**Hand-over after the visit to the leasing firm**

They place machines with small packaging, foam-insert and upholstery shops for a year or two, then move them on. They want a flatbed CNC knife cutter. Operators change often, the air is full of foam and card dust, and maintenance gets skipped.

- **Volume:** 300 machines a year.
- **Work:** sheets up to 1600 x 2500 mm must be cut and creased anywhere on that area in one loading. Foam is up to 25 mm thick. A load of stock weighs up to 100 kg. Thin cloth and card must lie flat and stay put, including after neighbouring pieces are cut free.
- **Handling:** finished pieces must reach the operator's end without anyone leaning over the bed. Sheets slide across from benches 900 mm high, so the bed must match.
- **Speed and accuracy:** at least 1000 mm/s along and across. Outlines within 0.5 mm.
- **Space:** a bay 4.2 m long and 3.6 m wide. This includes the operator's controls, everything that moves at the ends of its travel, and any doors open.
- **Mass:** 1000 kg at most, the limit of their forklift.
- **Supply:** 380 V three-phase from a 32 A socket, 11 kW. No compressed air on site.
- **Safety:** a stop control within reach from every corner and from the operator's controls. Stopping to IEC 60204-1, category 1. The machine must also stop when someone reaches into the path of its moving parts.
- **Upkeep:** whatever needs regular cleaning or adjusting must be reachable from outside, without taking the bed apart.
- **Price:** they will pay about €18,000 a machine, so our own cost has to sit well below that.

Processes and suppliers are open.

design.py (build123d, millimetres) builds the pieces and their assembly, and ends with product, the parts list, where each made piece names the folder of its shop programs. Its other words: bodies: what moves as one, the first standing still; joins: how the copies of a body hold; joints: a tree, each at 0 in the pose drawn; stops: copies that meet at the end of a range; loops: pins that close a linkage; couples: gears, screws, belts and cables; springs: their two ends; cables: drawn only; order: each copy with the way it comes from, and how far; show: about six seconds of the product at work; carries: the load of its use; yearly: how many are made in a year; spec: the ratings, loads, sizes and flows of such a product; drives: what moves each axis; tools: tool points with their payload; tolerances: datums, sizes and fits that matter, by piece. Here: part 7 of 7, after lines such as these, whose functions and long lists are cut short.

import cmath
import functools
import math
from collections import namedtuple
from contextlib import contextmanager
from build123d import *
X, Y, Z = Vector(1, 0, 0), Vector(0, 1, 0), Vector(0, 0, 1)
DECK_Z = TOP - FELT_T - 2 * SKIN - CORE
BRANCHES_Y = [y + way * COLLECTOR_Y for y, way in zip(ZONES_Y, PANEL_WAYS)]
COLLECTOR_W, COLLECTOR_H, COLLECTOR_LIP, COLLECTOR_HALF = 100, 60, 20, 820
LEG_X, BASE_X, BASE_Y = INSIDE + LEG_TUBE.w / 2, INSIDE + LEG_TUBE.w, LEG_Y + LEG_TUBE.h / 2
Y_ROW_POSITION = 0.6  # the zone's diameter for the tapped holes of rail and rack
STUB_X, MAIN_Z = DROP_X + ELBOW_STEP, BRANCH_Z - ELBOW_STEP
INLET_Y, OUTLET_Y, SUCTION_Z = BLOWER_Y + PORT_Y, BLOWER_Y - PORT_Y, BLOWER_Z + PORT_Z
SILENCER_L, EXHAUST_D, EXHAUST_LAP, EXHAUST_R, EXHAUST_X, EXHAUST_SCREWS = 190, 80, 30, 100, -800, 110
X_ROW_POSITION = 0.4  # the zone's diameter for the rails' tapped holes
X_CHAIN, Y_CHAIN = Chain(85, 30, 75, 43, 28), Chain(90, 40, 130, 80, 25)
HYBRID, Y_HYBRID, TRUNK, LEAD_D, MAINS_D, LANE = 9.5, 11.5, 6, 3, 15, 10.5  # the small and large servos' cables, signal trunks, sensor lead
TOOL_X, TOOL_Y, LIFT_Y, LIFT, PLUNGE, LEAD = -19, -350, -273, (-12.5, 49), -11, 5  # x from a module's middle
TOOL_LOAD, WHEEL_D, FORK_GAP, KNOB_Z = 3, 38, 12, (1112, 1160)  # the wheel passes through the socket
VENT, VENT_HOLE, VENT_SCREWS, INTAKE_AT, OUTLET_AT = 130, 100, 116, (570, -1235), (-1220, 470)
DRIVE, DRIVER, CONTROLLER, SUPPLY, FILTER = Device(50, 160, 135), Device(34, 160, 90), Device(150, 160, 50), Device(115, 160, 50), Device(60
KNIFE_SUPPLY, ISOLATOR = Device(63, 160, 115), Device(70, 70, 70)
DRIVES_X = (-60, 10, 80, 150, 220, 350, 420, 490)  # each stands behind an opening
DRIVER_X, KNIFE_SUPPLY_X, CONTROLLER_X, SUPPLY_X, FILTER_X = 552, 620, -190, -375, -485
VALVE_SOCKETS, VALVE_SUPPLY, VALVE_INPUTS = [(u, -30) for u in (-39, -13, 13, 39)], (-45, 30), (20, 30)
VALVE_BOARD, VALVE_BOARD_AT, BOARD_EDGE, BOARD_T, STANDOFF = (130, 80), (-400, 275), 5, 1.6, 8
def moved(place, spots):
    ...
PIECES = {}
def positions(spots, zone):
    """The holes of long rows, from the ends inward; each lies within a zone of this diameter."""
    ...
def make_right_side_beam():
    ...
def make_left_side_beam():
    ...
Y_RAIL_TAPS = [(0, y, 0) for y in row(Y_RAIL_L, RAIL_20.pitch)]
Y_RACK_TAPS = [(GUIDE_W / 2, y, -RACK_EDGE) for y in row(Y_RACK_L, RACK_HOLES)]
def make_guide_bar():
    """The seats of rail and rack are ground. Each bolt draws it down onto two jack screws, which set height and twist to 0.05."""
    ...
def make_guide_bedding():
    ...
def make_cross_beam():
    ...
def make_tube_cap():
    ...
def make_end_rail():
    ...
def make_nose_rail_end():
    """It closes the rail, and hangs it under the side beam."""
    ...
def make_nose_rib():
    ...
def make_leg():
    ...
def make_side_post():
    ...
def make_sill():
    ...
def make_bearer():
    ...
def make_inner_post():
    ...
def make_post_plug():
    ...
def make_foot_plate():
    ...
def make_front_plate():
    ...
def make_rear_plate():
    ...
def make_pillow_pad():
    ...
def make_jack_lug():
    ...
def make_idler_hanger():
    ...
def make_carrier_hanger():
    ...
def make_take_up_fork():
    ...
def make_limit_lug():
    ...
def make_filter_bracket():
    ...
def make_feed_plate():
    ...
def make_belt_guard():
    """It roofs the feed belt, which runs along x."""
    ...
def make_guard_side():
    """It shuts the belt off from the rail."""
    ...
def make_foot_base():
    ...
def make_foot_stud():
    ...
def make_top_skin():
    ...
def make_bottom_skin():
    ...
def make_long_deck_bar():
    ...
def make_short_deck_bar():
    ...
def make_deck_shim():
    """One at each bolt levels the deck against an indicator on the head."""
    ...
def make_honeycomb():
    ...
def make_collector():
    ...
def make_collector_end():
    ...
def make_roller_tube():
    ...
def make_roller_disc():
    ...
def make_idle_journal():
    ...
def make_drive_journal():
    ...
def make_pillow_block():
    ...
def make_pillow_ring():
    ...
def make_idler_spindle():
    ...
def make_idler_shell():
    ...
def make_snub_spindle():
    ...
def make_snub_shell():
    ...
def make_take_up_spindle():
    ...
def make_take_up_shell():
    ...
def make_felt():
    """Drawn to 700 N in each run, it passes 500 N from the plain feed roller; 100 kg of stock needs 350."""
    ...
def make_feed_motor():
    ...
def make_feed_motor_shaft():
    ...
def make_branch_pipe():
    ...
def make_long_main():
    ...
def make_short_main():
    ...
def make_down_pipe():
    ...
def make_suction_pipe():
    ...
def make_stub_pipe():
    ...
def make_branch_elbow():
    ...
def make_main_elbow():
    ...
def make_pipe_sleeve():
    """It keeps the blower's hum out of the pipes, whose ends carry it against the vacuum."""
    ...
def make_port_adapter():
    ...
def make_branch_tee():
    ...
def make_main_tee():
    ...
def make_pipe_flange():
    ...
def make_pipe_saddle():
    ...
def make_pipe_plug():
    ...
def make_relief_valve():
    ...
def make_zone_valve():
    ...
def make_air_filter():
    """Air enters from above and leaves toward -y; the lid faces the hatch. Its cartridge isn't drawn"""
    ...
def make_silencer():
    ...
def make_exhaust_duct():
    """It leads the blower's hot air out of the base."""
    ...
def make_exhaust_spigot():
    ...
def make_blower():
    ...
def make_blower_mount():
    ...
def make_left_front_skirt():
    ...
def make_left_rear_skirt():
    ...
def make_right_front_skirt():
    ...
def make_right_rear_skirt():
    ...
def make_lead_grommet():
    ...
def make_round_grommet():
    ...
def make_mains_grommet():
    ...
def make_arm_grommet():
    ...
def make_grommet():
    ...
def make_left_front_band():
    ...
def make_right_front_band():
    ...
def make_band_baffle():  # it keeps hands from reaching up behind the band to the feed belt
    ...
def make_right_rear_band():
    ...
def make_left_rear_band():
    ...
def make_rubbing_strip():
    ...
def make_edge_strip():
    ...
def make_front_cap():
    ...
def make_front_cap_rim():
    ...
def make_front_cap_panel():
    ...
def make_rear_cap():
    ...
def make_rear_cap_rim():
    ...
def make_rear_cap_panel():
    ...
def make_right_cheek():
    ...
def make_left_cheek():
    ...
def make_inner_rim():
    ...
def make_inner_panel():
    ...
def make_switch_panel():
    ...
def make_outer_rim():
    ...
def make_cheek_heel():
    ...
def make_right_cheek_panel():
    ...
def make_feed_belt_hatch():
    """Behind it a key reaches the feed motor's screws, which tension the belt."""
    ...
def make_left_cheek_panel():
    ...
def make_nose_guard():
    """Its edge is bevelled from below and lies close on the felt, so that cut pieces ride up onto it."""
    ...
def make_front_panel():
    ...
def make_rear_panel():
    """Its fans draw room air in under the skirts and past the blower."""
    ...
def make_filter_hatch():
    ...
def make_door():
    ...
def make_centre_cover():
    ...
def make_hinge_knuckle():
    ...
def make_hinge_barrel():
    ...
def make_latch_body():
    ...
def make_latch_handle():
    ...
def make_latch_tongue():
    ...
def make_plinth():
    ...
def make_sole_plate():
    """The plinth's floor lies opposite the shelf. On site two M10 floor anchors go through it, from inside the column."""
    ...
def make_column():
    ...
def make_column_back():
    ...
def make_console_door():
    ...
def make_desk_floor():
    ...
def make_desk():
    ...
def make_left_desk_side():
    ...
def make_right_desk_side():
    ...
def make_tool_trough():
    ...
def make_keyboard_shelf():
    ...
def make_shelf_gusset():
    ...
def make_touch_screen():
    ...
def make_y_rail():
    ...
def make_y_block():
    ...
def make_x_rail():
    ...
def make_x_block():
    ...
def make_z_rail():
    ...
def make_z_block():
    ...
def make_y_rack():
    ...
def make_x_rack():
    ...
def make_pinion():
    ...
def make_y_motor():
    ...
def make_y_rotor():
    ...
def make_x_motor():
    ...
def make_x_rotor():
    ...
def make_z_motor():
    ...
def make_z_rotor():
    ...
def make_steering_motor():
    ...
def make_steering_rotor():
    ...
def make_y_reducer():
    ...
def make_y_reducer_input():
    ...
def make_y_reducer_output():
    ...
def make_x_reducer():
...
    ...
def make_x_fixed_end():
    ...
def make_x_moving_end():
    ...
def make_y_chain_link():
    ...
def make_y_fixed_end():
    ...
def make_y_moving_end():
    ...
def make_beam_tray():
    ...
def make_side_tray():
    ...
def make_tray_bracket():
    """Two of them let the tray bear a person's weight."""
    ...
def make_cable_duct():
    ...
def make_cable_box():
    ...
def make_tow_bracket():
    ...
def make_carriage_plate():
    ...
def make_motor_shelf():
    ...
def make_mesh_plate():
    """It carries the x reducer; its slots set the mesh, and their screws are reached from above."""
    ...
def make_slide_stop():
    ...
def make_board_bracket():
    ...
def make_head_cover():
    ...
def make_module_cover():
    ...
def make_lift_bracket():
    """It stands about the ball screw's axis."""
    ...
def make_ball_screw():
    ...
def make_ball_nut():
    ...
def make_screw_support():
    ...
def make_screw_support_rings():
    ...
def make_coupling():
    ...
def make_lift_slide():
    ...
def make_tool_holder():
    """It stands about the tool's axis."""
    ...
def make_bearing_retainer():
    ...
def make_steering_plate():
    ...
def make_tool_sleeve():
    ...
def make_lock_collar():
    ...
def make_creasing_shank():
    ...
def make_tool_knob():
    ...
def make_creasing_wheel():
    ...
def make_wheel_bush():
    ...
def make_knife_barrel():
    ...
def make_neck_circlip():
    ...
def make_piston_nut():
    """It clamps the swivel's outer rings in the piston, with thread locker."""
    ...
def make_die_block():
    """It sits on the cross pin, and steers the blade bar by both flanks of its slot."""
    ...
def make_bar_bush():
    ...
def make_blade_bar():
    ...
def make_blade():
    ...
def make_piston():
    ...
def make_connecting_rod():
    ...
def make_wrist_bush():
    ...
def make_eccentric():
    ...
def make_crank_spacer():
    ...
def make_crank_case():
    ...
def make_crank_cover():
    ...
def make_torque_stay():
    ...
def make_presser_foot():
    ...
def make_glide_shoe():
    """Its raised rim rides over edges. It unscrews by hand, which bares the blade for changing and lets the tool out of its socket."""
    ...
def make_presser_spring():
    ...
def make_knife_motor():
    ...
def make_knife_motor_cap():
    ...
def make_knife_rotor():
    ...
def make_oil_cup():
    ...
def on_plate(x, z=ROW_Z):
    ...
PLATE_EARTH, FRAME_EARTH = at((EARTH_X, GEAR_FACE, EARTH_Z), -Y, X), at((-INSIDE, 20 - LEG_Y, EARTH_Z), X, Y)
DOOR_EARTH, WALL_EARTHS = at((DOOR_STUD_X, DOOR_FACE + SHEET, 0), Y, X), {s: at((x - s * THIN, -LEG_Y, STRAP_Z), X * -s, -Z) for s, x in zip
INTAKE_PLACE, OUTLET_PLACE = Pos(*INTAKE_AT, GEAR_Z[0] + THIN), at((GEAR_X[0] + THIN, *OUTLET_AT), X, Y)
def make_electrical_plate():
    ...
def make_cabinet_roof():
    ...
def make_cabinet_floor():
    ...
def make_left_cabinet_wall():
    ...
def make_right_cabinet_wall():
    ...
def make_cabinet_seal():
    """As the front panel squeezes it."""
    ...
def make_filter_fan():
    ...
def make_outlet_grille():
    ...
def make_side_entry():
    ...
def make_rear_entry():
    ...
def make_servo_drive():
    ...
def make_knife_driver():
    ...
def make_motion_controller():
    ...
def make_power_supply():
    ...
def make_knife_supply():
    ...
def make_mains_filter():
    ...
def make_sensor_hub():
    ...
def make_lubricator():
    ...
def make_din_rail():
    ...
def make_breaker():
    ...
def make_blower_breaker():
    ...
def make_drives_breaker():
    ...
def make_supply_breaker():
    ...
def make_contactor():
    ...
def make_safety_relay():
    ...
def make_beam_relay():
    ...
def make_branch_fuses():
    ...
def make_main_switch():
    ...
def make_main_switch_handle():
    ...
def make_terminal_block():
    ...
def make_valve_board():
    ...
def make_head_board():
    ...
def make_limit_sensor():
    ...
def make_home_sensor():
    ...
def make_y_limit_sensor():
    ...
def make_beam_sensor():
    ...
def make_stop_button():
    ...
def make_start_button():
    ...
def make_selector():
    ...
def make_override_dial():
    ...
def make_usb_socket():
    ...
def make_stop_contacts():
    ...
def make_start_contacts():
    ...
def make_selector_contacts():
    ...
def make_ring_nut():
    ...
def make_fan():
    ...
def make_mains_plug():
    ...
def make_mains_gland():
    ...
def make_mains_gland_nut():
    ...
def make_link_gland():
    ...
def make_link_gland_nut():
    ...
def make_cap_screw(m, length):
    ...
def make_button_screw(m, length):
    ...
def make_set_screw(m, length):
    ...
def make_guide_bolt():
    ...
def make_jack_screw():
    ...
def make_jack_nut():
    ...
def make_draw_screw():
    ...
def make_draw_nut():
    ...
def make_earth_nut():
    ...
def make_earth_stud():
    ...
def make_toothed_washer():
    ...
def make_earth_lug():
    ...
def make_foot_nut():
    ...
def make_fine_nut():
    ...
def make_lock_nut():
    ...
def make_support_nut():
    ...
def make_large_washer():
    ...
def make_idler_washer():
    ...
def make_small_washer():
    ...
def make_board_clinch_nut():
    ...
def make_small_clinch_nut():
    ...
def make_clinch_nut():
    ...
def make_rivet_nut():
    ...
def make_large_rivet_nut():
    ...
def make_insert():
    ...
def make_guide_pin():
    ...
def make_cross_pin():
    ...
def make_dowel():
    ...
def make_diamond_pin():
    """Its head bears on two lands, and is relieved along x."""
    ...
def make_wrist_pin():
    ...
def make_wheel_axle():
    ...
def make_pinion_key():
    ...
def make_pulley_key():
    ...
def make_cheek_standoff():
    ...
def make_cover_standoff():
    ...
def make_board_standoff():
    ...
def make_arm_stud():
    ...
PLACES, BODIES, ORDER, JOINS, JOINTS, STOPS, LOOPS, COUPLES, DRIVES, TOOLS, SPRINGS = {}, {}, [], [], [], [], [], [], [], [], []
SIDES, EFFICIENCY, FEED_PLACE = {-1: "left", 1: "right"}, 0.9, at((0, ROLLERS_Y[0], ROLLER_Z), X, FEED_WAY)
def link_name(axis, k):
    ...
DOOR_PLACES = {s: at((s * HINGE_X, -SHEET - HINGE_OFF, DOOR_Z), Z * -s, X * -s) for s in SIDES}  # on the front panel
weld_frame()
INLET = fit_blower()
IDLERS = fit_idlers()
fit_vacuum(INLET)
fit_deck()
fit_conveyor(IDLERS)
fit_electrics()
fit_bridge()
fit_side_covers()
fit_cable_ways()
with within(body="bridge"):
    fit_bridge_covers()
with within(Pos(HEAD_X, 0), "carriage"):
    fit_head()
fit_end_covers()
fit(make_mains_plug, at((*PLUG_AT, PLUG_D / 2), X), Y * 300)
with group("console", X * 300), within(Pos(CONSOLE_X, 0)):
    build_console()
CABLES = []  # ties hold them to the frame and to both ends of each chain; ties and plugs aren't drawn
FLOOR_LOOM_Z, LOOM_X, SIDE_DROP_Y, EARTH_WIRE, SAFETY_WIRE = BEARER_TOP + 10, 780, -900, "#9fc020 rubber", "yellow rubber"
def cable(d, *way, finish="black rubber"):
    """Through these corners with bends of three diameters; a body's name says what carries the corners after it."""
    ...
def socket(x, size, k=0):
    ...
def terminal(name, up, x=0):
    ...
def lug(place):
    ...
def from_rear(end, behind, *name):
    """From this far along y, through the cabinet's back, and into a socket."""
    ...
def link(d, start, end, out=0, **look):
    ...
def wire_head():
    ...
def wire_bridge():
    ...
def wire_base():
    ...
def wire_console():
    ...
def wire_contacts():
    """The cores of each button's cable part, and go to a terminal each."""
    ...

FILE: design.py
def wire_power():
    board_in = moved(on_plate(*VALVE_BOARD_AT), [(*p, STANDOFF + BOARD_T) for p in (VALVE_SUPPLY, VALVE_INPUTS)])
    link(9, terminal("terminals", 1), terminal("main breaker", 1))
    link(9, terminal("main breaker", -1), socket(FILTER_X, FILTER), 32)
    link(9, socket(FILTER_X, FILTER, 2), terminal("blower breaker", -1, 18), 18)
    link(7, terminal("blower breaker", -1, -18), terminal("drives breaker", -1, -18))
    link(4, terminal("blower breaker", -1), terminal("supply breaker", -1))
    link(9, terminal("blower breaker", 1), terminal("blower contactor", 1), 22)
    link(6, terminal("supply breaker", 1), socket(SUPPLY_X - 20, SUPPLY, 1), 44)
    link(8, terminal("drives breaker", 1), terminal("first contactor", 1))
    link(8, terminal("first contactor", -1), terminal("second contactor", 1), 24)
    link(7, terminal("second contactor", -1), socket(DRIVES_X[0] - 5, DRIVE, 1))
    link(4, socket(CONTROLLER_X + 20, CONTROLLER, 2), socket(DRIVES_X[0] - 5, DRIVE, 2), finish="green rubber")
    for a, b in zip(DRIVES_X, DRIVES_X[1:]):
        link(7, socket(a + 5, DRIVE, 1), socket(b - 5, DRIVE, 1))
        link(4, socket(a + 5, DRIVE, 2), socket(b - 5, DRIVE, 2), finish="green rubber")
    link(4, socket(DRIVES_X[-1] + 5, DRIVE, 2), socket(DRIVER_X, DRIVER, 2), finish="green rubber")
    link(7, socket(DRIVES_X[-1] + 5, DRIVE, 1), socket(KNIFE_SUPPLY_X, KNIFE_SUPPLY, 2))
    link(6, socket(KNIFE_SUPPLY_X, KNIFE_SUPPLY, 1), socket(DRIVER_X, DRIVER, 1))
    for start, end, out in ((socket(SUPPLY_X, SUPPLY), terminal("fuses", 1, 4), 20), (terminal("fuses", 1, 6), socket(CONTROLLER_X - 20, CONTROLLER, 1), 26),
                            (terminal("fuses", -1, -3), board_in[0], 0), (terminal("fuses", 1, -4), terminal("stop relay", 1, 9), 10), (terminal("fuses", -1, -6), terminal("beam relay", 1, 9), 10),
                            (socket(CONTROLLER_X, CONTROLLER, 1), board_in[1], 6), (socket(CONTROLLER_X + 20, CONTROLLER, 1), terminal("blower contactor", -1, 15), 44),
                            *[(terminal("fuses", 1, 2 * k - 2), socket(x, DRIVE, 1) + Z * 8, 18 + 5 * k) for k, x in enumerate(DRIVES_X[3:5])]):  # the last two release the lifts' brakes
        link(4, start, end, out, finish="blue rubber")
    fan, end = moved(INTAKE_PLACE, [(-VENT / 2, 0, 25)])[0], terminal("fuses", -1)
    cable(LEAD_D, fan, (end.X, fan.Y, fan.Z), (end.X, fan.Y, end.Z), end, finish="blue rubber")


def wire_safety():
    torque_off = [socket(x, DRIVE, 2) + Z * 8 for x in DRIVES_X] + [socket(DRIVER_X, DRIVER, 2) + Z * 8]
    link(4, terminal("beam relay", 1, -6), terminal("stop relay", 1, 6), 16, finish=SAFETY_WIRE)
    link(4, terminal("stop relay", -1, 6), socket(CONTROLLER_X + 8, CONTROLLER, 2), 8, finish=SAFETY_WIRE)
    link(4, terminal("stop relay", -1, 9), torque_off[0] - X * 5, 8, finish=SAFETY_WIRE)
    for a, b in zip(torque_off, torque_off[1:]):
        link(4, a + X * 5, b - X * 5, finish=SAFETY_WIRE)
    link(LEAD_D, terminal("stop relay", -1, -6), terminal("blower contactor", 1, 15), 10, finish=SAFETY_WIRE)
    for k, name in enumerate(("first contactor", "second contactor")):
        for up in (-1, 1):  # coil, and mirror contact
            link(LEAD_D, terminal("stop relay", -1, 4 * k - 2 + up), terminal(name, up, 15), 14 + 8 * k + 2 * up, finish=SAFETY_WIRE)


def wire_earths():
    plate, frame, earth = lug(PLATE_EARTH), lug(FRAME_EARTH), terminal("terminals", 1, 21)
    cable(4, earth, (earth.X, earth.Y - 14, earth.Z), (earth.X, earth.Y - 14, plate.Z), (earth.X, plate.Y, plate.Z), plate, finish=EARTH_WIRE)
    cable(4, frame, (frame.X, -1075, frame.Z), (frame.X, -1075, 300), (-100, -1075, 300), *from_rear(terminal("terminals", -1, 21), -1075, "earth"), finish=EARTH_WIRE)
    for s, hand in SIDES.items():
        leaf, wall, end = lug(Pos(0, -BASE_Y) * DOOR_PLACES[s] * DOOR_EARTH), lug(WALL_EARTHS[s]), terminal("terminals", -1, 15 * s)
        cable(4, wall, (wall.X, wall.Y, 372), (end.X, wall.Y, 372), (end.X, wall.Y, end.Z), end, finish=EARTH_WIRE)
        cable(4, f"{hand} door", leaf, leaf - X * (40 * s), "frame", (leaf.X - 120 * s, -1350, leaf.Z - 40), (leaf.X - 40 * s, -1350, leaf.Z - 120), (wall.X - 20 * s, -1340, leaf.Z - 30), wall, finish=EARTH_WIRE)


wire_head()
wire_bridge()
wire_base()
wire_console()
wire_contacts()
wire_power()
wire_safety()
wire_earths()



def with_chains(*moves):
    chains, now, steps = (("x", X_CHAIN, 1, 42), ("y", Y_CHAIN, -1, 70)), {}, []
    for seconds, move in moves:
        start = {name: now.get(name, 0) for name in move}
        count = max((math.ceil(abs(move[axis] - start[axis]) / step) for axis, _, _, step in chains if axis in move), default=1)
        for k in range(1, count + 1):
            pose = {name: round(start[name] + (value - start[name]) * k / count, 1) for name, value in move.items()}
            for axis, c, way, _ in chains:
                bends = chain_bends(c, way * pose.get(axis, now.get(axis, 0)))
                free = (max(range(c.links - 2), key=lambda n: sum(bends[n:n + 3])) + 1, c.links - 1)  # these two hinges close the loop
                pose.update({link_name(axis, n): round(bends[n] - chain_bends(c)[n], 4) for n in range(c.links) if n not in free})
            steps.append({"move": pose, "seconds": round(seconds / count, 3), "steady": count > 1})
            now.update(pose)
    return steps


if __name__ == "__main__":
    assembly = Compound(children=[
        *[place * make_right_side_beam() for place in PLACES["Right side beam"]],  # Right side beam
        *[place * make_left_side_beam() for place in PLACES["Left side beam"]],  # Left side beam
        *[place * make_guide_bar() for place in PLACES["Guide bar"]],  # Guide bar
        *[place * make_guide_bedding() for place in PLACES["Guide bedding"]],  # Guide bedding
        *[place * make_cross_beam() for place in PLACES["Cross beam"]],  # Cross beam
        *[place * make_tube_cap() for place in PLACES["Tube cap"]],  # Tube cap
        *[place * make_end_rail() for place in PLACES["End rail"]],  # End rail
        *[place * make_nose_rail_end() for place in PLACES["Nose rail end"]],  # Nose rail end
        *[place * make_nose_rib() for place in PLACES["Nose rib"]],  # Nose rib
        *[place * make_leg() for place in PLACES["Leg"]],  # Leg
        *[place * make_side_post() for place in PLACES["Side post"]],  # Side post
        *[place * make_sill() for place in PLACES["Sill"]],  # Sill
        *[place * make_bearer() for place in PLACES["Bearer"]],  # Bearer
        *[place * make_inner_post() for place in PLACES["Inner post"]],  # Inner post
        *[place * make_post_plug() for place in PLACES["Post plug"]],  # Post plug
        *[place * make_foot_plate() for place in PLACES["Foot plate"]],  # Foot plate
        *[place * make_front_plate() for place in PLACES["Front plate"]],  # Front plate
        *[place * make_rear_plate() for place in PLACES["Rear plate"]],  # Rear plate
        *[place * make_pillow_pad() for place in PLACES["Pillow pad"]],  # Pillow pad
        *[place * make_jack_lug() for place in PLACES["Jack lug"]],  # Jack lug
        *[place * make_idler_hanger() for place in PLACES["Idler hanger"]],  # Idler hanger
        *[place * make_carrier_hanger() for place in PLACES["Carrier hanger"]],  # Carrier hanger
        *[place * make_take_up_fork() for place in PLACES["Take up fork"]],  # Take up fork
        *[place * make_limit_lug() for place in PLACES["Limit lug"]],  # Limit lug
        *[place * make_filter_bracket() for place in PLACES["Filter bracket"]],  # Filter bracket
        *[place * make_feed_plate() for place in PLACES["Feed plate"]],  # Feed plate
        *[place * make_belt_guard() for place in PLACES["Belt guard"]],  # Belt guard
        *[place * make_guard_side() for place in PLACES["Guard side"]],  # Guard side
        *[place * make_foot_base() for place in PLACES["Foot base"]],  # Foot base
        *[place * make_foot_stud() for place in PLACES["Foot stud"]],  # Foot stud
        *[place * make_top_skin() for place in PLACES["Top skin"]],  # Top skin
        *[place * make_bottom_skin() for place in PLACES["Bottom skin"]],  # Bottom skin
        *[place * make_long_deck_bar() for place in PLACES["Long deck bar"]],  # Long deck bar
        *[place * make_short_deck_bar() for place in PLACES["Short deck bar"]],  # Short deck bar
        *[place * make_deck_shim() for place in PLACES["Deck shim"]],  # Deck shim
        *[place * make_honeycomb() for place in PLACES["Honeycomb"]],  # Honeycomb
        *[place * make_collector() for place in PLACES["Collector"]],  # Collector
        *[place * make_collector_end() for place in PLACES["Collector end"]],  # Collector end
        *[place * make_roller_tube() for place in PLACES["Roller tube"]],  # Roller tube
        *[place * make_roller_disc() for place in PLACES["Roller disc"]],  # Roller disc
        *[place * make_idle_journal() for place in PLACES["Idle journal"]],  # Idle journal
        *[place * make_drive_journal() for place in PLACES["Drive journal"]],  # Drive journal
        *[place * make_pillow_block() for place in PLACES["Pillow block"]],  # Pillow block
        *[place * make_pillow_ring() for place in PLACES["Pillow ring"]],  # Pillow ring
        *[place * make_idler_spindle() for place in PLACES["Idler spindle"]],  # Idler spindle
        *[place * make_idler_shell() for place in PLACES["Idler shell"]],  # Idler shell
        *[place * make_snub_spindle() for place in PLACES["Snub spindle"]],  # Snub spindle
        *[place * make_snub_shell() for place in PLACES["Snub shell"]],  # Snub shell
        *[place * make_take_up_spindle() for place in PLACES["Take up spindle"]],  # Take up spindle
        *[place * make_take_up_shell() for place in PLACES["Take up shell"]],  # Take up shell
        *[place * make_felt() for place in PLACES["Felt"]],  # Felt
        *[place * make_feed_motor() for place in PLACES["Feed motor"]],  # Feed motor
        *[place * make_feed_motor_shaft() for place in PLACES["Feed motor shaft"]],  # Feed motor shaft
        *[place * make_branch_pipe() for place in PLACES["Branch pipe"]],  # Branch pipe
        *[place * make_long_main() for place in PLACES["Long main"]],  # Long main
        *[place * make_short_main() for place in PLACES["Short main"]],  # Short main
        *[place * make_down_pipe() for place in PLACES["Down pipe"]],  # Down pipe
        *[place * make_suction_pipe() for place in PLACES["Suction pipe"]],  # Suction pipe
        *[place * make_stub_pipe() for place in PLACES["Stub pipe"]],  # Stub pipe
        *[place * make_branch_elbow() for place in PLACES["Branch elbow"]],  # Branch elbow
        *[place * make_main_elbow() for place in PLACES["Main elbow"]],  # Main elbow
        *[place * make_pipe_sleeve() for place in PLACES["Pipe sleeve"]],  # Pipe sleeve
        *[place * make_port_adapter() for place in PLACES["Port adapter"]],  # Port adapter
        *[place * make_branch_tee() for place in PLACES["Branch tee"]],  # Branch tee
        *[place * make_main_tee() for place in PLACES["Main tee"]],  # Main tee
        *[place * make_pipe_flange() for place in PLACES["Pipe flange"]],  # Pipe flange
        *[place * make_pipe_saddle() for place in PLACES["Pipe saddle"]],  # Pipe saddle
        *[place * make_pipe_plug() for place in PLACES["Pipe plug"]],  # Pipe plug
        *[place * make_relief_valve() for place in PLACES["Relief valve"]],  # Relief valve
        *[place * make_zone_valve() for place in PLACES["Zone valve"]],  # Zone valve
        *[place * make_air_filter() for place in PLACES["Air filter"]],  # Air filter
        *[place * make_silencer() for place in PLACES["Silencer"]],  # Silencer
        *[place * make_exhaust_duct() for place in PLACES["Exhaust duct"]],  # Exhaust duct
        *[place * make_exhaust_spigot() for place in PLACES["Exhaust spigot"]],  # Exhaust spigot
        *[place * make_blower() for place in PLACES["Blower"]],  # Blower
        *[place * make_blower_mount() for place in PLACES["Blower mount"]],  # Blower mount
        *[place * make_left_front_skirt() for place in PLACES["Left front skirt"]],  # Left front skirt
        *[place * make_left_rear_skirt() for place in PLACES["Left rear skirt"]],  # Left rear skirt
        *[place * make_right_front_skirt() for place in PLACES["Right front skirt"]],  # Right front skirt
        *[place * make_right_rear_skirt() for place in PLACES["Right rear skirt"]],  # Right rear skirt
        *[place * make_lead_grommet() for place in PLACES["Lead grommet"]],  # Lead grommet
        *[place * make_round_grommet() for place in PLACES["Round grommet"]],  # Round grommet
        *[place * make_mains_grommet() for place in PLACES["Mains grommet"]],  # Mains grommet
        *[place * make_arm_grommet() for place in PLACES["Arm grommet"]],  # Arm grommet
        *[place * make_grommet() for place in PLACES["Grommet"]],  # Grommet
        *[place * make_left_front_band() for place in PLACES["Left front band"]],  # Left front band
        *[place * make_right_front_band() for place in PLACES["Right front band"]],  # Right front band
        *[place * make_band_baffle() for place in PLACES["Band baffle"]],  # Band baffle
        *[place * make_right_rear_band() for place in PLACES["Right rear band"]],  # Right rear band
        *[place * make_left_rear_band() for place in PLACES["Left rear band"]],  # Left rear band
        *[place * make_rubbing_strip() for place in PLACES["Rubbing strip"]],  # Rubbing strip
        *[place * make_edge_strip() for place in PLACES["Edge strip"]],  # Edge strip
        *[place * make_front_cap() for place in PLACES["Front cap"]],  # Front cap
        *[place * make_front_cap_rim() for place in PLACES["Front cap rim"]],  # Front cap rim
        *[place * make_front_cap_panel() for place in PLACES["Front cap panel"]],  # Front cap panel
        *[place * make_rear_cap() for place in PLACES["Rear cap"]],  # Rear cap
        *[place * make_rear_cap_rim() for place in PLACES["Rear cap rim"]],  # Rear cap rim
        *[place * make_rear_cap_panel() for place in PLACES["Rear cap panel"]],  # Rear cap panel
        *[place * make_right_cheek() for place in PLACES["Right cheek"]],  # Right cheek
        *[place * make_left_cheek() for place in PLACES["Left cheek"]],  # Left cheek
        *[place * make_inner_rim() for place in PLACES["Inner rim"]],  # Inner rim
        *[place * make_inner_panel() for place in PLACES["Inner panel"]],  # Inner panel
        *[place * make_switch_panel() for place in PLACES["Switch panel"]],  # Switch panel
        *[place * make_outer_rim() for place in PLACES["Outer rim"]],  # Outer rim
        *[place * make_cheek_heel() for place in PLACES["Cheek heel"]],  # Cheek heel
        *[place * make_right_cheek_panel() for place in PLACES["Right cheek panel"]],  # Right cheek panel
        *[place * make_left_cheek_panel() for place in PLACES["Left cheek panel"]],  # Left cheek panel
        *[place * make_nose_guard() for place in PLACES["Nose guard"]],  # Nose guard
        *[place * make_front_panel() for place in PLACES["Front panel"]],  # Front panel
        *[place * make_rear_panel() for place in PLACES["Rear panel"]],  # Rear panel
        *[place * make_filter_hatch() for place in PLACES["Filter hatch"]],  # Filter hatch
        *[place * make_feed_belt_hatch() for place in PLACES["Feed belt hatch"]],  # Feed belt hatch
        *[place * make_door() for place in PLACES["Door"]],  # Door
        *[place * make_centre_cover() for place in PLACES["Centre cover"]],  # Centre cover
        *[place * make_hinge_knuckle() for place in PLACES["Hinge knuckle"]],  # Hinge knuckle
        *[place * make_hinge_barrel() for place in PLACES["Hinge barrel"]],  # Hinge barrel
        *[place * make_latch_body() for place in PLACES["Latch body"]],  # Latch body
        *[place * make_latch_handle() for place in PLACES["Latch handle"]],  # Latch handle
        *[place * make_latch_tongue() for place in PLACES["Latch tongue"]],  # Latch tongue
        *[place * make_plinth() for place in PLACES["Plinth"]],  # Plinth
        *[place * make_sole_plate() for place in PLACES["Sole plate"]],  # Sole plate
        *[place * make_column() for place in PLACES["Column"]],  # Column
        *[place * make_column_back() for place in PLACES["Column back"]],  # Column back
        *[place * make_console_door() for place in PLACES["Console door"]],  # Console door
        *[place * make_desk_floor() for place in PLACES["Desk floor"]],  # Desk floor
        *[place * make_desk() for place in PLACES["Desk"]],  # Desk
        *[place * make_left_desk_side() for place in PLACES["Left desk side"]],  # Left desk side
        *[place * make_right_desk_side() for place in PLACES["Right desk side"]],  # Right desk side
        *[place * make_tool_trough() for place in PLACES["Tool trough"]],  # Tool trough
        *[place * make_keyboard_shelf() for place in PLACES["Keyboard shelf"]],  # Keyboard shelf
        *[place * make_shelf_gusset() for place in PLACES["Shelf gusset"]],  # Shelf gusset
        *[place * make_touch_screen() for place in PLACES["Touch screen"]],  # Touch screen
        *[place * make_y_rail() for place in PLACES["Y rail"]],  # Y rail
        *[place * make_y_block() for place in PLACES["Y block"]],  # Y block
        *[place * make_x_rail() for place in PLACES["X rail"]],  # X rail
        *[place * make_x_block() for place in PLACES["X block"]],  # X block
        *[place * make_z_rail() for place in PLACES["Z rail"]],  # Z rail
        *[place * make_z_block() for place in PLACES["Z block"]],  # Z block
        *[place * make_y_rack() for place in PLACES["Y rack"]],  # Y rack
        *[place * make_x_rack() for place in PLACES["X rack"]],  # X rack
        *[place * make_pinion() for place in PLACES["Pinion"]],  # Pinion
        *[place * make_y_motor() for place in PLACES["Y motor"]],  # Y motor
        *[place * make_y_rotor() for place in PLACES["Y rotor"]],  # Y rotor
        *[place * make_x_motor() for place in PLACES["X motor"]],  # X motor
        *[place * make_x_rotor() for place in PLACES["X rotor"]],  # X rotor
        *[place * make_z_motor() for place in PLACES["Z motor"]],  # Z motor
        *[place * make_z_rotor() for place in PLACES["Z rotor"]],  # Z rotor
        *[place * make_steering_motor() for place in PLACES["Steering motor"]],  # Steering motor
        *[place * make_steering_rotor() for place in PLACES["Steering rotor"]],  # Steering rotor
        *[place * make_y_reducer() for place in PLACES["Y reducer"]],  # Y reducer
        *[place * make_y_reducer_input() for place in PLACES["Y reducer input"]],  # Y reducer input
        *[place * make_y_reducer_output() for place in PLACES["Y reducer output"]],  # Y reducer output
        *[place * make_x_reducer() for place in PLACES["X reducer"]],  # X reducer
        *[place * make_x_reducer_input() for place in PLACES["X reducer input"]],  # X reducer input
        *[place * make_x_reducer_output() for place in PLACES["X reducer output"]],  # X reducer output
        *[place * make_drive_pulley() for place in PLACES["Drive pulley"]],  # Drive pulley
        *[place * make_y_belt() for place in PLACES["Y belt"]],  # Y belt
        *[place * make_feed_belt() for place in PLACES["Feed belt"]],  # Feed belt
        *[place * make_steering_belt() for place in PLACES["Steering belt"]],  # Steering belt
        *[place * make_motor_pulley() for place in PLACES["Motor pulley"]],  # Motor pulley
        *[place * make_sleeve_pulley() for place in PLACES["Sleeve pulley"]],  # Sleeve pulley
        *[place * make_pinion_bearing_inner() for place in PLACES["Pinion bearing inner"]],  # Pinion bearing inner
        *[place * make_pinion_bearing_outer() for place in PLACES["Pinion bearing outer"]],  # Pinion bearing outer
        *[place * make_sleeve_bearing_inner() for place in PLACES["Sleeve bearing inner"]],  # Sleeve bearing inner
        *[place * make_sleeve_bearing_outer() for place in PLACES["Sleeve bearing outer"]],  # Sleeve bearing outer
        *[place * make_neck_bearing_inner() for place in PLACES["Neck bearing inner"]],  # Neck bearing inner
        *[place * make_neck_bearing_outer() for place in PLACES["Neck bearing outer"]],  # Neck bearing outer
        *[place * make_rod_bearing_inner() for place in PLACES["Rod bearing inner"]],  # Rod bearing inner
        *[place * make_rod_bearing_outer() for place in PLACES["Rod bearing outer"]],  # Rod bearing outer
        *[place * make_small_bearing_inner() for place in PLACES["Small bearing inner"]],  # Small bearing inner
        *[place * make_small_bearing_outer() for place in PLACES["Small bearing outer"]],  # Small bearing outer
        *[place * make_swivel_bearing_inner() for place in PLACES["Swivel bearing inner"]],  # Swivel bearing inner
        *[place * make_swivel_bearing_outer() for place in PLACES["Swivel bearing outer"]],  # Swivel bearing outer
        *[place * make_motor_coupler() for place in PLACES["Motor coupler"]],  # Motor coupler
        *[place * make_bridge_beam() for place in PLACES["Bridge beam"]],  # Bridge beam
        *[place * make_bridge_shoe() for place in PLACES["Bridge shoe"]],  # Bridge shoe
        *[place * make_bridge_riser() for place in PLACES["Bridge riser"]],  # Bridge riser
        *[place * make_bridge_end_plate() for place in PLACES["Bridge end plate"]],  # Bridge end plate
        *[place * make_reducer_shim() for place in PLACES["Reducer shim"]],  # Reducer shim
        *[place * make_pinion_shaft() for place in PLACES["Pinion shaft"]],  # Pinion shaft
        *[place * make_pinion_housing() for place in PLACES["Pinion housing"]],  # Pinion housing
        *[place * make_pinion_shroud() for place in PLACES["Pinion shroud"]],  # Pinion shroud
        *[place * make_thrust_ring() for place in PLACES["Thrust ring"]],  # Thrust ring
        *[place * make_stop_block() for place in PLACES["Stop block"]],  # Stop block
        *[place * make_x_stop_block() for place in PLACES["X stop block"]],  # X stop block
        *[place * make_buffer() for place in PLACES["Buffer"]],  # Buffer
        *[place * make_x_buffer() for place in PLACES["X buffer"]],  # X buffer
        *[place * make_buffer_nut() for place in PLACES["Buffer nut"]],  # Buffer nut
        *[place * make_x_buffer_nut() for place in PLACES["X buffer nut"]],  # X buffer nut
        *[place * make_arm_plate() for place in PLACES["Arm plate"]],  # Arm plate
        *[place * make_arm_cover() for place in PLACES["Arm cover"]],  # Arm cover
        *[place * make_arm_cap() for place in PLACES["Arm cap"]],  # Arm cap
        *[place * make_blanking_plug() for place in PLACES["Blanking plug"]],  # Blanking plug
        *[place * make_drive_hood() for place in PLACES["Drive hood"]],  # Drive hood
        *[place * make_hood_floor() for place in PLACES["Hood floor"]],  # Hood floor
        *[place * make_x_chain_link() for place in PLACES["X chain link"]],  # X chain link
        *[place * make_x_fixed_end() for place in PLACES["X fixed end"]],  # X fixed end
        *[place * make_x_moving_end() for place in PLACES["X moving end"]],  # X moving end
        *[place * make_y_chain_link() for place in PLACES["Y chain link"]],  # Y chain link
        *[place * make_y_fixed_end() for place in PLACES["Y fixed end"]],  # Y fixed end
        *[place * make_y_moving_end() for place in PLACES["Y moving end"]],  # Y moving end
        *[place * make_beam_tray() for place in PLACES["Beam tray"]],  # Beam tray
        *[place * make_side_tray() for place in PLACES["Side tray"]],  # Side tray
        *[place * make_tray_bracket() for place in PLACES["Tray bracket"]],  # Tray bracket
        *[place * make_cable_duct() for place in PLACES["Cable duct"]],  # Cable duct
        *[place * make_cable_box() for place in PLACES["Cable box"]],  # Cable box
        *[place * make_tow_bracket() for place in PLACES["Tow bracket"]],  # Tow bracket
        *[place * make_carriage_plate() for place in PLACES["Carriage plate"]],  # Carriage plate
        *[place * make_motor_shelf() for place in PLACES["Motor shelf"]],  # Motor shelf
        *[place * make_mesh_plate() for place in PLACES["Mesh plate"]],  # Mesh plate
        *[place * make_slide_stop() for place in PLACES["Slide stop"]],  # Slide stop
        *[place * make_board_bracket() for place in PLACES["Board bracket"]],  # Board bracket
        *[place * make_head_cover() for place in PLACES["Head cover"]],  # Head cover
        *[place * make_module_cover() for place in PLACES["Module cover"]],  # Module cover
        *[place * make_lift_bracket() for place in PLACES["Lift bracket"]],  # Lift bracket
        *[place * make_ball_screw() for place in PLACES["Ball screw"]],  # Ball screw
        *[place * make_ball_nut() for place in PLACES["Ball nut"]],  # Ball nut
        *[place * make_screw_support() for place in PLACES["Screw support"]],  # Screw support
        *[place * make_screw_support_rings() for place in PLACES["Screw support rings"]],  # Screw support rings
        *[place * make_coupling() for place in PLACES["Coupling"]],  # Coupling
        *[place * make_lift_slide() for place in PLACES["Lift slide"]],  # Lift slide
        *[place * make_tool_holder() for place in PLACES["Tool holder"]],  # Tool holder
        *[place * make_bearing_retainer() for place in PLACES["Bearing retainer"]],  # Bearing retainer
        *[place * make_steering_plate() for place in PLACES["Steering plate"]],  # Steering plate
        *[place * make_tool_sleeve() for place in PLACES["Tool sleeve"]],  # Tool sleeve
        *[place * make_lock_collar() for place in PLACES["Lock collar"]],  # Lock collar
        *[place * make_creasing_shank() for place in PLACES["Creasing shank"]],  # Creasing shank

        *[place * make_tool_knob() for place in PLACES["Tool knob"]],  # Tool knob
        *[place * make_creasing_wheel() for place in PLACES["Creasing wheel"]],  # Creasing wheel
        *[place * make_wheel_bush() for place in PLACES["Wheel bush"]],  # Wheel bush
        *[place * make_knife_barrel() for place in PLACES["Knife barrel"]],  # Knife barrel
        *[place * make_neck_circlip() for place in PLACES["Neck circlip"]],  # Neck circlip
        *[place * make_piston_nut() for place in PLACES["Piston nut"]],  # Piston nut
        *[place * make_die_block() for place in PLACES["Die block"]],  # Die block
        *[place * make_bar_bush() for place in PLACES["Bar bush"]],  # Bar bush
        *[place * make_blade_bar() for place in PLACES["Blade bar"]],  # Blade bar
        *[place * make_blade() for place in PLACES["Blade"]],  # Blade
        *[place * make_piston() for place in PLACES["Piston"]],  # Piston
        *[place * make_connecting_rod() for place in PLACES["Connecting rod"]],  # Connecting rod
        *[place * make_wrist_bush() for place in PLACES["Wrist bush"]],  # Wrist bush
        *[place * make_eccentric() for place in PLACES["Eccentric"]],  # Eccentric
        *[place * make_crank_spacer() for place in PLACES["Crank spacer"]],  # Crank spacer
        *[place * make_crank_case() for place in PLACES["Crank case"]],  # Crank case
        *[place * make_crank_cover() for place in PLACES["Crank cover"]],  # Crank cover
        *[place * make_torque_stay() for place in PLACES["Torque stay"]],  # Torque stay
        *[place * make_presser_foot() for place in PLACES["Presser foot"]],  # Presser foot
        *[place * make_glide_shoe() for place in PLACES["Glide shoe"]],  # Glide shoe
        *[place * make_presser_spring() for place in PLACES["Presser spring"]],  # Presser spring
        *[place * make_knife_motor() for place in PLACES["Knife motor"]],  # Knife motor
        *[place * make_knife_motor_cap() for place in PLACES["Knife motor cap"]],  # Knife motor cap
        *[place * make_knife_rotor() for place in PLACES["Knife rotor"]],  # Knife rotor
        *[place * make_oil_cup() for place in PLACES["Oil cup"]],  # Oil cup
        *[place * make_electrical_plate() for place in PLACES["Electrical plate"]],  # Electrical plate
        *[place * make_cabinet_roof() for place in PLACES["Cabinet roof"]],  # Cabinet roof
        *[place * make_cabinet_floor() for place in PLACES["Cabinet floor"]],  # Cabinet floor
        *[place * make_left_cabinet_wall() for place in PLACES["Left cabinet wall"]],  # Left cabinet wall
        *[place * make_right_cabinet_wall() for place in PLACES["Right cabinet wall"]],  # Right cabinet wall
        *[place * make_cabinet_seal() for place in PLACES["Cabinet seal"]],  # Cabinet seal
        *[place * make_filter_fan() for place in PLACES["Filter fan"]],  # Filter fan
        *[place * make_outlet_grille() for place in PLACES["Outlet grille"]],  # Outlet grille
        *[place * make_side_entry() for place in PLACES["Side entry"]],  # Side entry
        *[place * make_rear_entry() for place in PLACES["Rear entry"]],  # Rear entry
        *[place * make_servo_drive() for place in PLACES["Servo drive"]],  # Servo drive
        *[place * make_knife_driver() for place in PLACES["Knife driver"]],  # Knife driver
        *[place * make_motion_controller() for place in PLACES["Motion controller"]],  # Motion controller
        *[place * make_power_supply() for place in PLACES["Power supply"]],  # Power supply
        *[place * make_knife_supply() for place in PLACES["Knife supply"]],  # Knife supply
        *[place * make_mains_filter() for place in PLACES["Mains filter"]],  # Mains filter
        *[place * make_sensor_hub() for place in PLACES["Sensor hub"]],  # Sensor hub
        *[place * make_lubricator() for place in PLACES["Lubricator"]],  # Lubricator
        *[place * make_din_rail() for place in PLACES["Din rail"]],  # Din rail
        *[place * make_breaker() for place in PLACES["Breaker"]],  # Breaker
        *[place * make_blower_breaker() for place in PLACES["Blower breaker"]],  # Blower breaker
        *[place * make_drives_breaker() for place in PLACES["Drives breaker"]],  # Drives breaker
        *[place * make_supply_breaker() for place in PLACES["Supply breaker"]],  # Supply breaker
        *[place * make_contactor() for place in PLACES["Contactor"]],  # Contactor
        *[place * make_safety_relay() for place in PLACES["Safety relay"]],  # Safety relay
        *[place * make_beam_relay() for place in PLACES["Beam relay"]],  # Beam relay
        *[place * make_branch_fuses() for place in PLACES["Branch fuses"]],  # Branch fuses
        *[place * make_main_switch() for place in PLACES["Main switch"]],  # Main switch
        *[place * make_main_switch_handle() for place in PLACES["Main switch handle"]],  # Main switch handle
        *[place * make_terminal_block() for place in PLACES["Terminal block"]],  # Terminal block
        *[place * make_valve_board() for place in PLACES["Valve board"]],  # Valve board
        *[place * make_head_board() for place in PLACES["Head board"]],  # Head board
        *[place * make_limit_sensor() for place in PLACES["Limit sensor"]],  # Limit sensor
        *[place * make_home_sensor() for place in PLACES["Home sensor"]],  # Home sensor
        *[place * make_y_limit_sensor() for place in PLACES["Y limit sensor"]],  # Y limit sensor
        *[place * make_beam_sensor() for place in PLACES["Beam sensor"]],  # Beam sensor
        *[place * make_stop_button() for place in PLACES["Stop button"]],  # Stop button
        *[place * make_start_button() for place in PLACES["Start button"]],  # Start button
        *[place * make_selector() for place in PLACES["Selector"]],  # Selector
        *[place * make_override_dial() for place in PLACES["Override dial"]],  # Override dial
        *[place * make_usb_socket() for place in PLACES["Usb socket"]],  # Usb socket
        *[place * make_stop_contacts() for place in PLACES["Stop contacts"]],  # Stop contacts
        *[place * make_start_contacts() for place in PLACES["Start contacts"]],  # Start contacts
        *[place * make_selector_contacts() for place in PLACES["Selector contacts"]],  # Selector contacts
        *[place * make_ring_nut() for place in PLACES["Ring nut"]],  # Ring nut
        *[place * make_fan() for place in PLACES["Fan"]],  # Fan
        *[place * make_mains_plug() for place in PLACES["Mains plug"]],  # Mains plug
        *[place * make_mains_gland() for place in PLACES["Mains gland"]],  # Mains gland
        *[place * make_mains_gland_nut() for place in PLACES["Mains gland nut"]],  # Mains gland nut
        *[place * make_link_gland() for place in PLACES["Link gland"]],  # Link gland
        *[place * make_link_gland_nut() for place in PLACES["Link gland nut"]],  # Link gland nut
        *[place * make_guide_bolt() for place in PLACES["Guide bolt"]],  # Guide bolt
        *[place * make_jack_screw() for place in PLACES["Jack screw"]],  # Jack screw
        *[place * make_jack_nut() for place in PLACES["Jack nut"]],  # Jack nut
        *[place * make_draw_screw() for place in PLACES["Draw screw"]],  # Draw screw
        *[place * make_draw_nut() for place in PLACES["Draw nut"]],  # Draw nut
        *[place * make_earth_nut() for place in PLACES["Earth nut"]],  # Earth nut
        *[place * make_earth_stud() for place in PLACES["Earth stud"]],  # Earth stud
        *[place * make_toothed_washer() for place in PLACES["Toothed washer"]],  # Toothed washer
        *[place * make_earth_lug() for place in PLACES["Earth lug"]],  # Earth lug
        *[place * make_foot_nut() for place in PLACES["Foot nut"]],  # Foot nut
        *[place * make_fine_nut() for place in PLACES["Fine nut"]],  # Fine nut
        *[place * make_lock_nut() for place in PLACES["Lock nut"]],  # Lock nut
        *[place * make_support_nut() for place in PLACES["Support nut"]],  # Support nut
        *[place * make_large_washer() for place in PLACES["Large washer"]],  # Large washer
        *[place * make_idler_washer() for place in PLACES["Idler washer"]],  # Idler washer
        *[place * make_small_washer() for place in PLACES["Small washer"]],  # Small washer
        *[place * make_board_clinch_nut() for place in PLACES["Board clinch nut"]],  # Board clinch nut
        *[place * make_small_clinch_nut() for place in PLACES["Small clinch nut"]],  # Small clinch nut
        *[place * make_clinch_nut() for place in PLACES["Clinch nut"]],  # Clinch nut
        *[place * make_rivet_nut() for place in PLACES["Rivet nut"]],  # Rivet nut
        *[place * make_large_rivet_nut() for place in PLACES["Large rivet nut"]],  # Large rivet nut
        *[place * make_insert() for place in PLACES["Insert"]],  # Insert
        *[place * make_guide_pin() for place in PLACES["Guide pin"]],  # Guide pin
        *[place * make_cross_pin() for place in PLACES["Cross pin"]],  # Cross pin
        *[place * make_dowel() for place in PLACES["Dowel"]],  # Dowel
        *[place * make_diamond_pin() for place in PLACES["Diamond pin"]],  # Diamond pin
        *[place * make_wrist_pin() for place in PLACES["Wrist pin"]],  # Wrist pin
        *[place * make_wheel_axle() for place in PLACES["Wheel axle"]],  # Wheel axle
        *[place * make_pinion_key() for place in PLACES["Pinion key"]],  # Pinion key
        *[place * make_pulley_key() for place in PLACES["Pulley key"]],  # Pulley key
        *[place * make_cheek_standoff() for place in PLACES["Cheek standoff"]],  # Cheek standoff
        *[place * make_cover_standoff() for place in PLACES["Cover standoff"]],  # Cover standoff
        *[place * make_board_standoff() for place in PLACES["Board standoff"]],  # Board standoff
        *[place * make_arm_stud() for place in PLACES["Arm stud"]],  # Arm stud
        *[place * make_set_screw(6, 20) for place in PLACES["Set screw M6x20"]],  # Set screw M6x20
        *[place * make_cap_screw(6, 12) for place in PLACES["Cap screw M6x12"]],  # Cap screw M6x12
        *[place * make_cap_screw(8, 20) for place in PLACES["Cap screw M8x20"]],  # Cap screw M8x20
        *[place * make_cap_screw(5, 12) for place in PLACES["Cap screw M5x12"]],  # Cap screw M5x12
        *[place * make_cap_screw(6, 25) for place in PLACES["Cap screw M6x25"]],  # Cap screw M6x25
        *[place * make_set_screw(6, 6) for place in PLACES["Set screw M6x6"]],  # Set screw M6x6
        *[place * make_cap_screw(10, 30) for place in PLACES["Cap screw M10x30"]],  # Cap screw M10x30
        *[place * make_cap_screw(6, 16) for place in PLACES["Cap screw M6x16"]],  # Cap screw M6x16
        *[place * make_cap_screw(3, 6) for place in PLACES["Cap screw M3x6"]],  # Cap screw M3x6
        *[place * make_cap_screw(4, 8) for place in PLACES["Cap screw M4x8"]],  # Cap screw M4x8
        *[place * make_button_screw(4, 10) for place in PLACES["Button screw M4x10"]],  # Button screw M4x10
        *[place * make_button_screw(5, 12) for place in PLACES["Button screw M5x12"]],  # Button screw M5x12
        *[place * make_cap_screw(5, 16) for place in PLACES["Cap screw M5x16"]],  # Cap screw M5x16
        *[place * make_cap_screw(5, 25) for place in PLACES["Cap screw M5x25"]],  # Cap screw M5x25
        *[place * make_cap_screw(4, 20) for place in PLACES["Cap screw M4x20"]],  # Cap screw M4x20
        *[place * make_cap_screw(8, 120) for place in PLACES["Cap screw M8x120"]],  # Cap screw M8x120
        *[place * make_cap_screw(6, 20) for place in PLACES["Cap screw M6x20"]],  # Cap screw M6x20
        *[place * make_cap_screw(8, 30) for place in PLACES["Cap screw M8x30"]],  # Cap screw M8x30
        *[place * make_cap_screw(6, 60) for place in PLACES["Cap screw M6x60"]],  # Cap screw M6x60
        *[place * make_cap_screw(5, 20) for place in PLACES["Cap screw M5x20"]],  # Cap screw M5x20
        *[place * make_button_screw(4, 8) for place in PLACES["Button screw M4x8"]],  # Button screw M4x8
        *[place * make_button_screw(5, 16) for place in PLACES["Button screw M5x16"]],  # Button screw M5x16
        *[place * make_button_screw(4, 6) for place in PLACES["Button screw M4x6"]],  # Button screw M4x6
        *[place * make_button_screw(4, 10) for place in PLACES["Bright button screw M4x10"]],  # Bright button screw M4x10
        *[place * make_button_screw(3, 8) for place in PLACES["Bright button screw M3x8"]],  # Bright button screw M3x8
        *[place * make_cap_screw(10, 16) for place in PLACES["Cap screw M10x16"]],  # Cap screw M10x16
        *[place * make_button_screw(6, 16) for place in PLACES["Button screw M6x16"]],  # Button screw M6x16
        *[place * make_cap_screw(4, 16) for place in PLACES["Cap screw M4x16"]],  # Cap screw M4x16
        *[place * make_cap_screw(4, 10) for place in PLACES["Cap screw M4x10"]],  # Cap screw M4x10
        *[place * make_cap_screw(3, 12) for place in PLACES["Cap screw M3x12"]],  # Cap screw M3x12
        *[place * make_cap_screw(3, 8) for place in PLACES["Cap screw M3x8"]],  # Cap screw M3x8
        *[place * make_set_screw(4, 6) for place in PLACES["Set screw M4x6"]],  # Set screw M4x6
        *[place * make_cap_screw(4, 12) for place in PLACES["Cap screw M4x12"]],  # Cap screw M4x12
        *[place * make_cap_screw(3, 16) for place in PLACES["Cap screw M3x16"]],  # Cap screw M3x16
        *[place * make_set_screw(3, 12) for place in PLACES["Set screw M3x12"]],  # Set screw M3x12
        *[place * make_cap_screw(3, 10) for place in PLACES["Cap screw M3x10"]],  # Cap screw M3x10
        *[place * make_button_screw(6, 8) for place in PLACES["Button screw M6x8"]],  # Button screw M6x8
        *[place * make_set_screw(3, 4) for place in PLACES["Set screw M3x4"]],  # Set screw M3x4
        *[place * make_button_screw(4, 12) for place in PLACES["Button screw M4x12"]],  # Button screw M4x12
        *[place * make_button_screw(5, 10) for place in PLACES["Button screw M5x10"]],  # Button screw M5x10
        *[place * make_button_screw(5, 10) for place in PLACES["Bright button screw M5x10"]],  # Bright button screw M5x10
    ])

product = {
    "name": "Flatbed CNC knife cutter 1600 x 2500",
    "yearly": 300,

    "pieces": PIECES, "bodies": BODIES, "joins": JOINS, "joints": JOINTS, "stops": STOPS, "loops": LOOPS, "couples": COUPLES,
    "springs": SPRINGS, "drives": DRIVES, "tools": TOOLS, "order": ORDER,
    "tolerances": {"Guide bar": positions(Y_RAIL_TAPS + Y_RACK_TAPS, Y_ROW_POSITION), "Bridge beam": positions(X_RAIL_TAPS, X_ROW_POSITION)},
    # 380 V, 32 A: plug, 5 x 4 mm2, lockable main switch on the right cheek, then in the cabinet terminals, main breaker, filter, three branch breakers. Frame, electrical plate,
    #   cabinet walls and both front doors are earthed at studs of their own; bridge and head through the earth cores of their motors' cables. The console has 24 V only.
    # 380 V, 20 A breaker: the blower's contactor with its overload relay, coil through the stop relay and a controller output; 4 x 2.5 mm2 to the blower.
    # 220 V, phases to neutral, 16 A breaker: two contactors in series, to the knife's supply and the eight servo drives: right and left y, x, two lifts with their brakes, two steering
    #   axes, feed. Each motor has one hybrid cable with encoder and brake pairs (y: 4 x 0.75 mm2, 13 A peak; the others: 4 x 0.5 mm2, 8.4 A peak); a field bus chains the drives.
    # 48 V, 12.5 A: the knife driver alone, 3.7 A rated and 9.3 A peak.
    # 24 V, 14.6 A, behind a 6 A breaker, 5 A in use: six fused branches of 2 A for controller with console and sensors, valve board (four zone valves), three fans, two lift brakes,
    #   stop relay with the coils, beam relay.
    # Inputs: four y limit switches and two selectors at the controller; two x limit switches through one hub on the bridge; four home switches through the head board.
    # Stop circuit: the five stop buttons, each on a cable of its own, lie in series in both channels of the stop relay; so does the beam relay, which tests the two light beams through
    #   the other hub. The stop relay bids the controller brake at once, and 0.2 s later opens all drives' safe torque off and the knife driver's enable and drops the three contactors.
    #   The green button resets it, through the mirror contacts of the drives' two contactors.
    "cables": CABLES,
    "show": with_chains(
        (1, {"y": -900, "x": -400, "crease lift": 20, "knife lift": 20}),
        (0.3, {"crease lift": PLUNGE}),
        (1.4, {"y": 500, "creasing wheel": -math.degrees(1400 / (WHEEL_D / 2))}),
        (0.2, {"crease lift": 20, "knife steer": 90}),
        (0.2, {"knife lift": PLUNGE, "presser": 2, "crease steer": 90}),
        (1.2, {"x": 420, "oscillate": 3600}),
        (0.15, {"knife lift": 10, "presser": 0}),
        (0.15, {"knife steer": 0}),
        (0.15, {"knife lift": PLUNGE, "presser": 2}),
        (1.4, {"y": -900, "oscillate": 9000}),
        (0.2, {"knife lift": 20, "presser": 0}),
        (1, {"y": 0, "x": 0, "feed": 360})),
    "carries": [{"on": ["Top skin-2"], "newtons": 1000}],
    "spec": {"grams": 925000, "volts": 380, "watts": 11000,
             "flows": [{"of": "air", "bar": 0.25, "in": [STUB_X, BRANCHES_Y[1], DECK_Z - COLLECTOR_H - 10], "out": [EXHAUST_X, BASE_Y - 10, SUCTION_Z], "bore": 40}]},
}
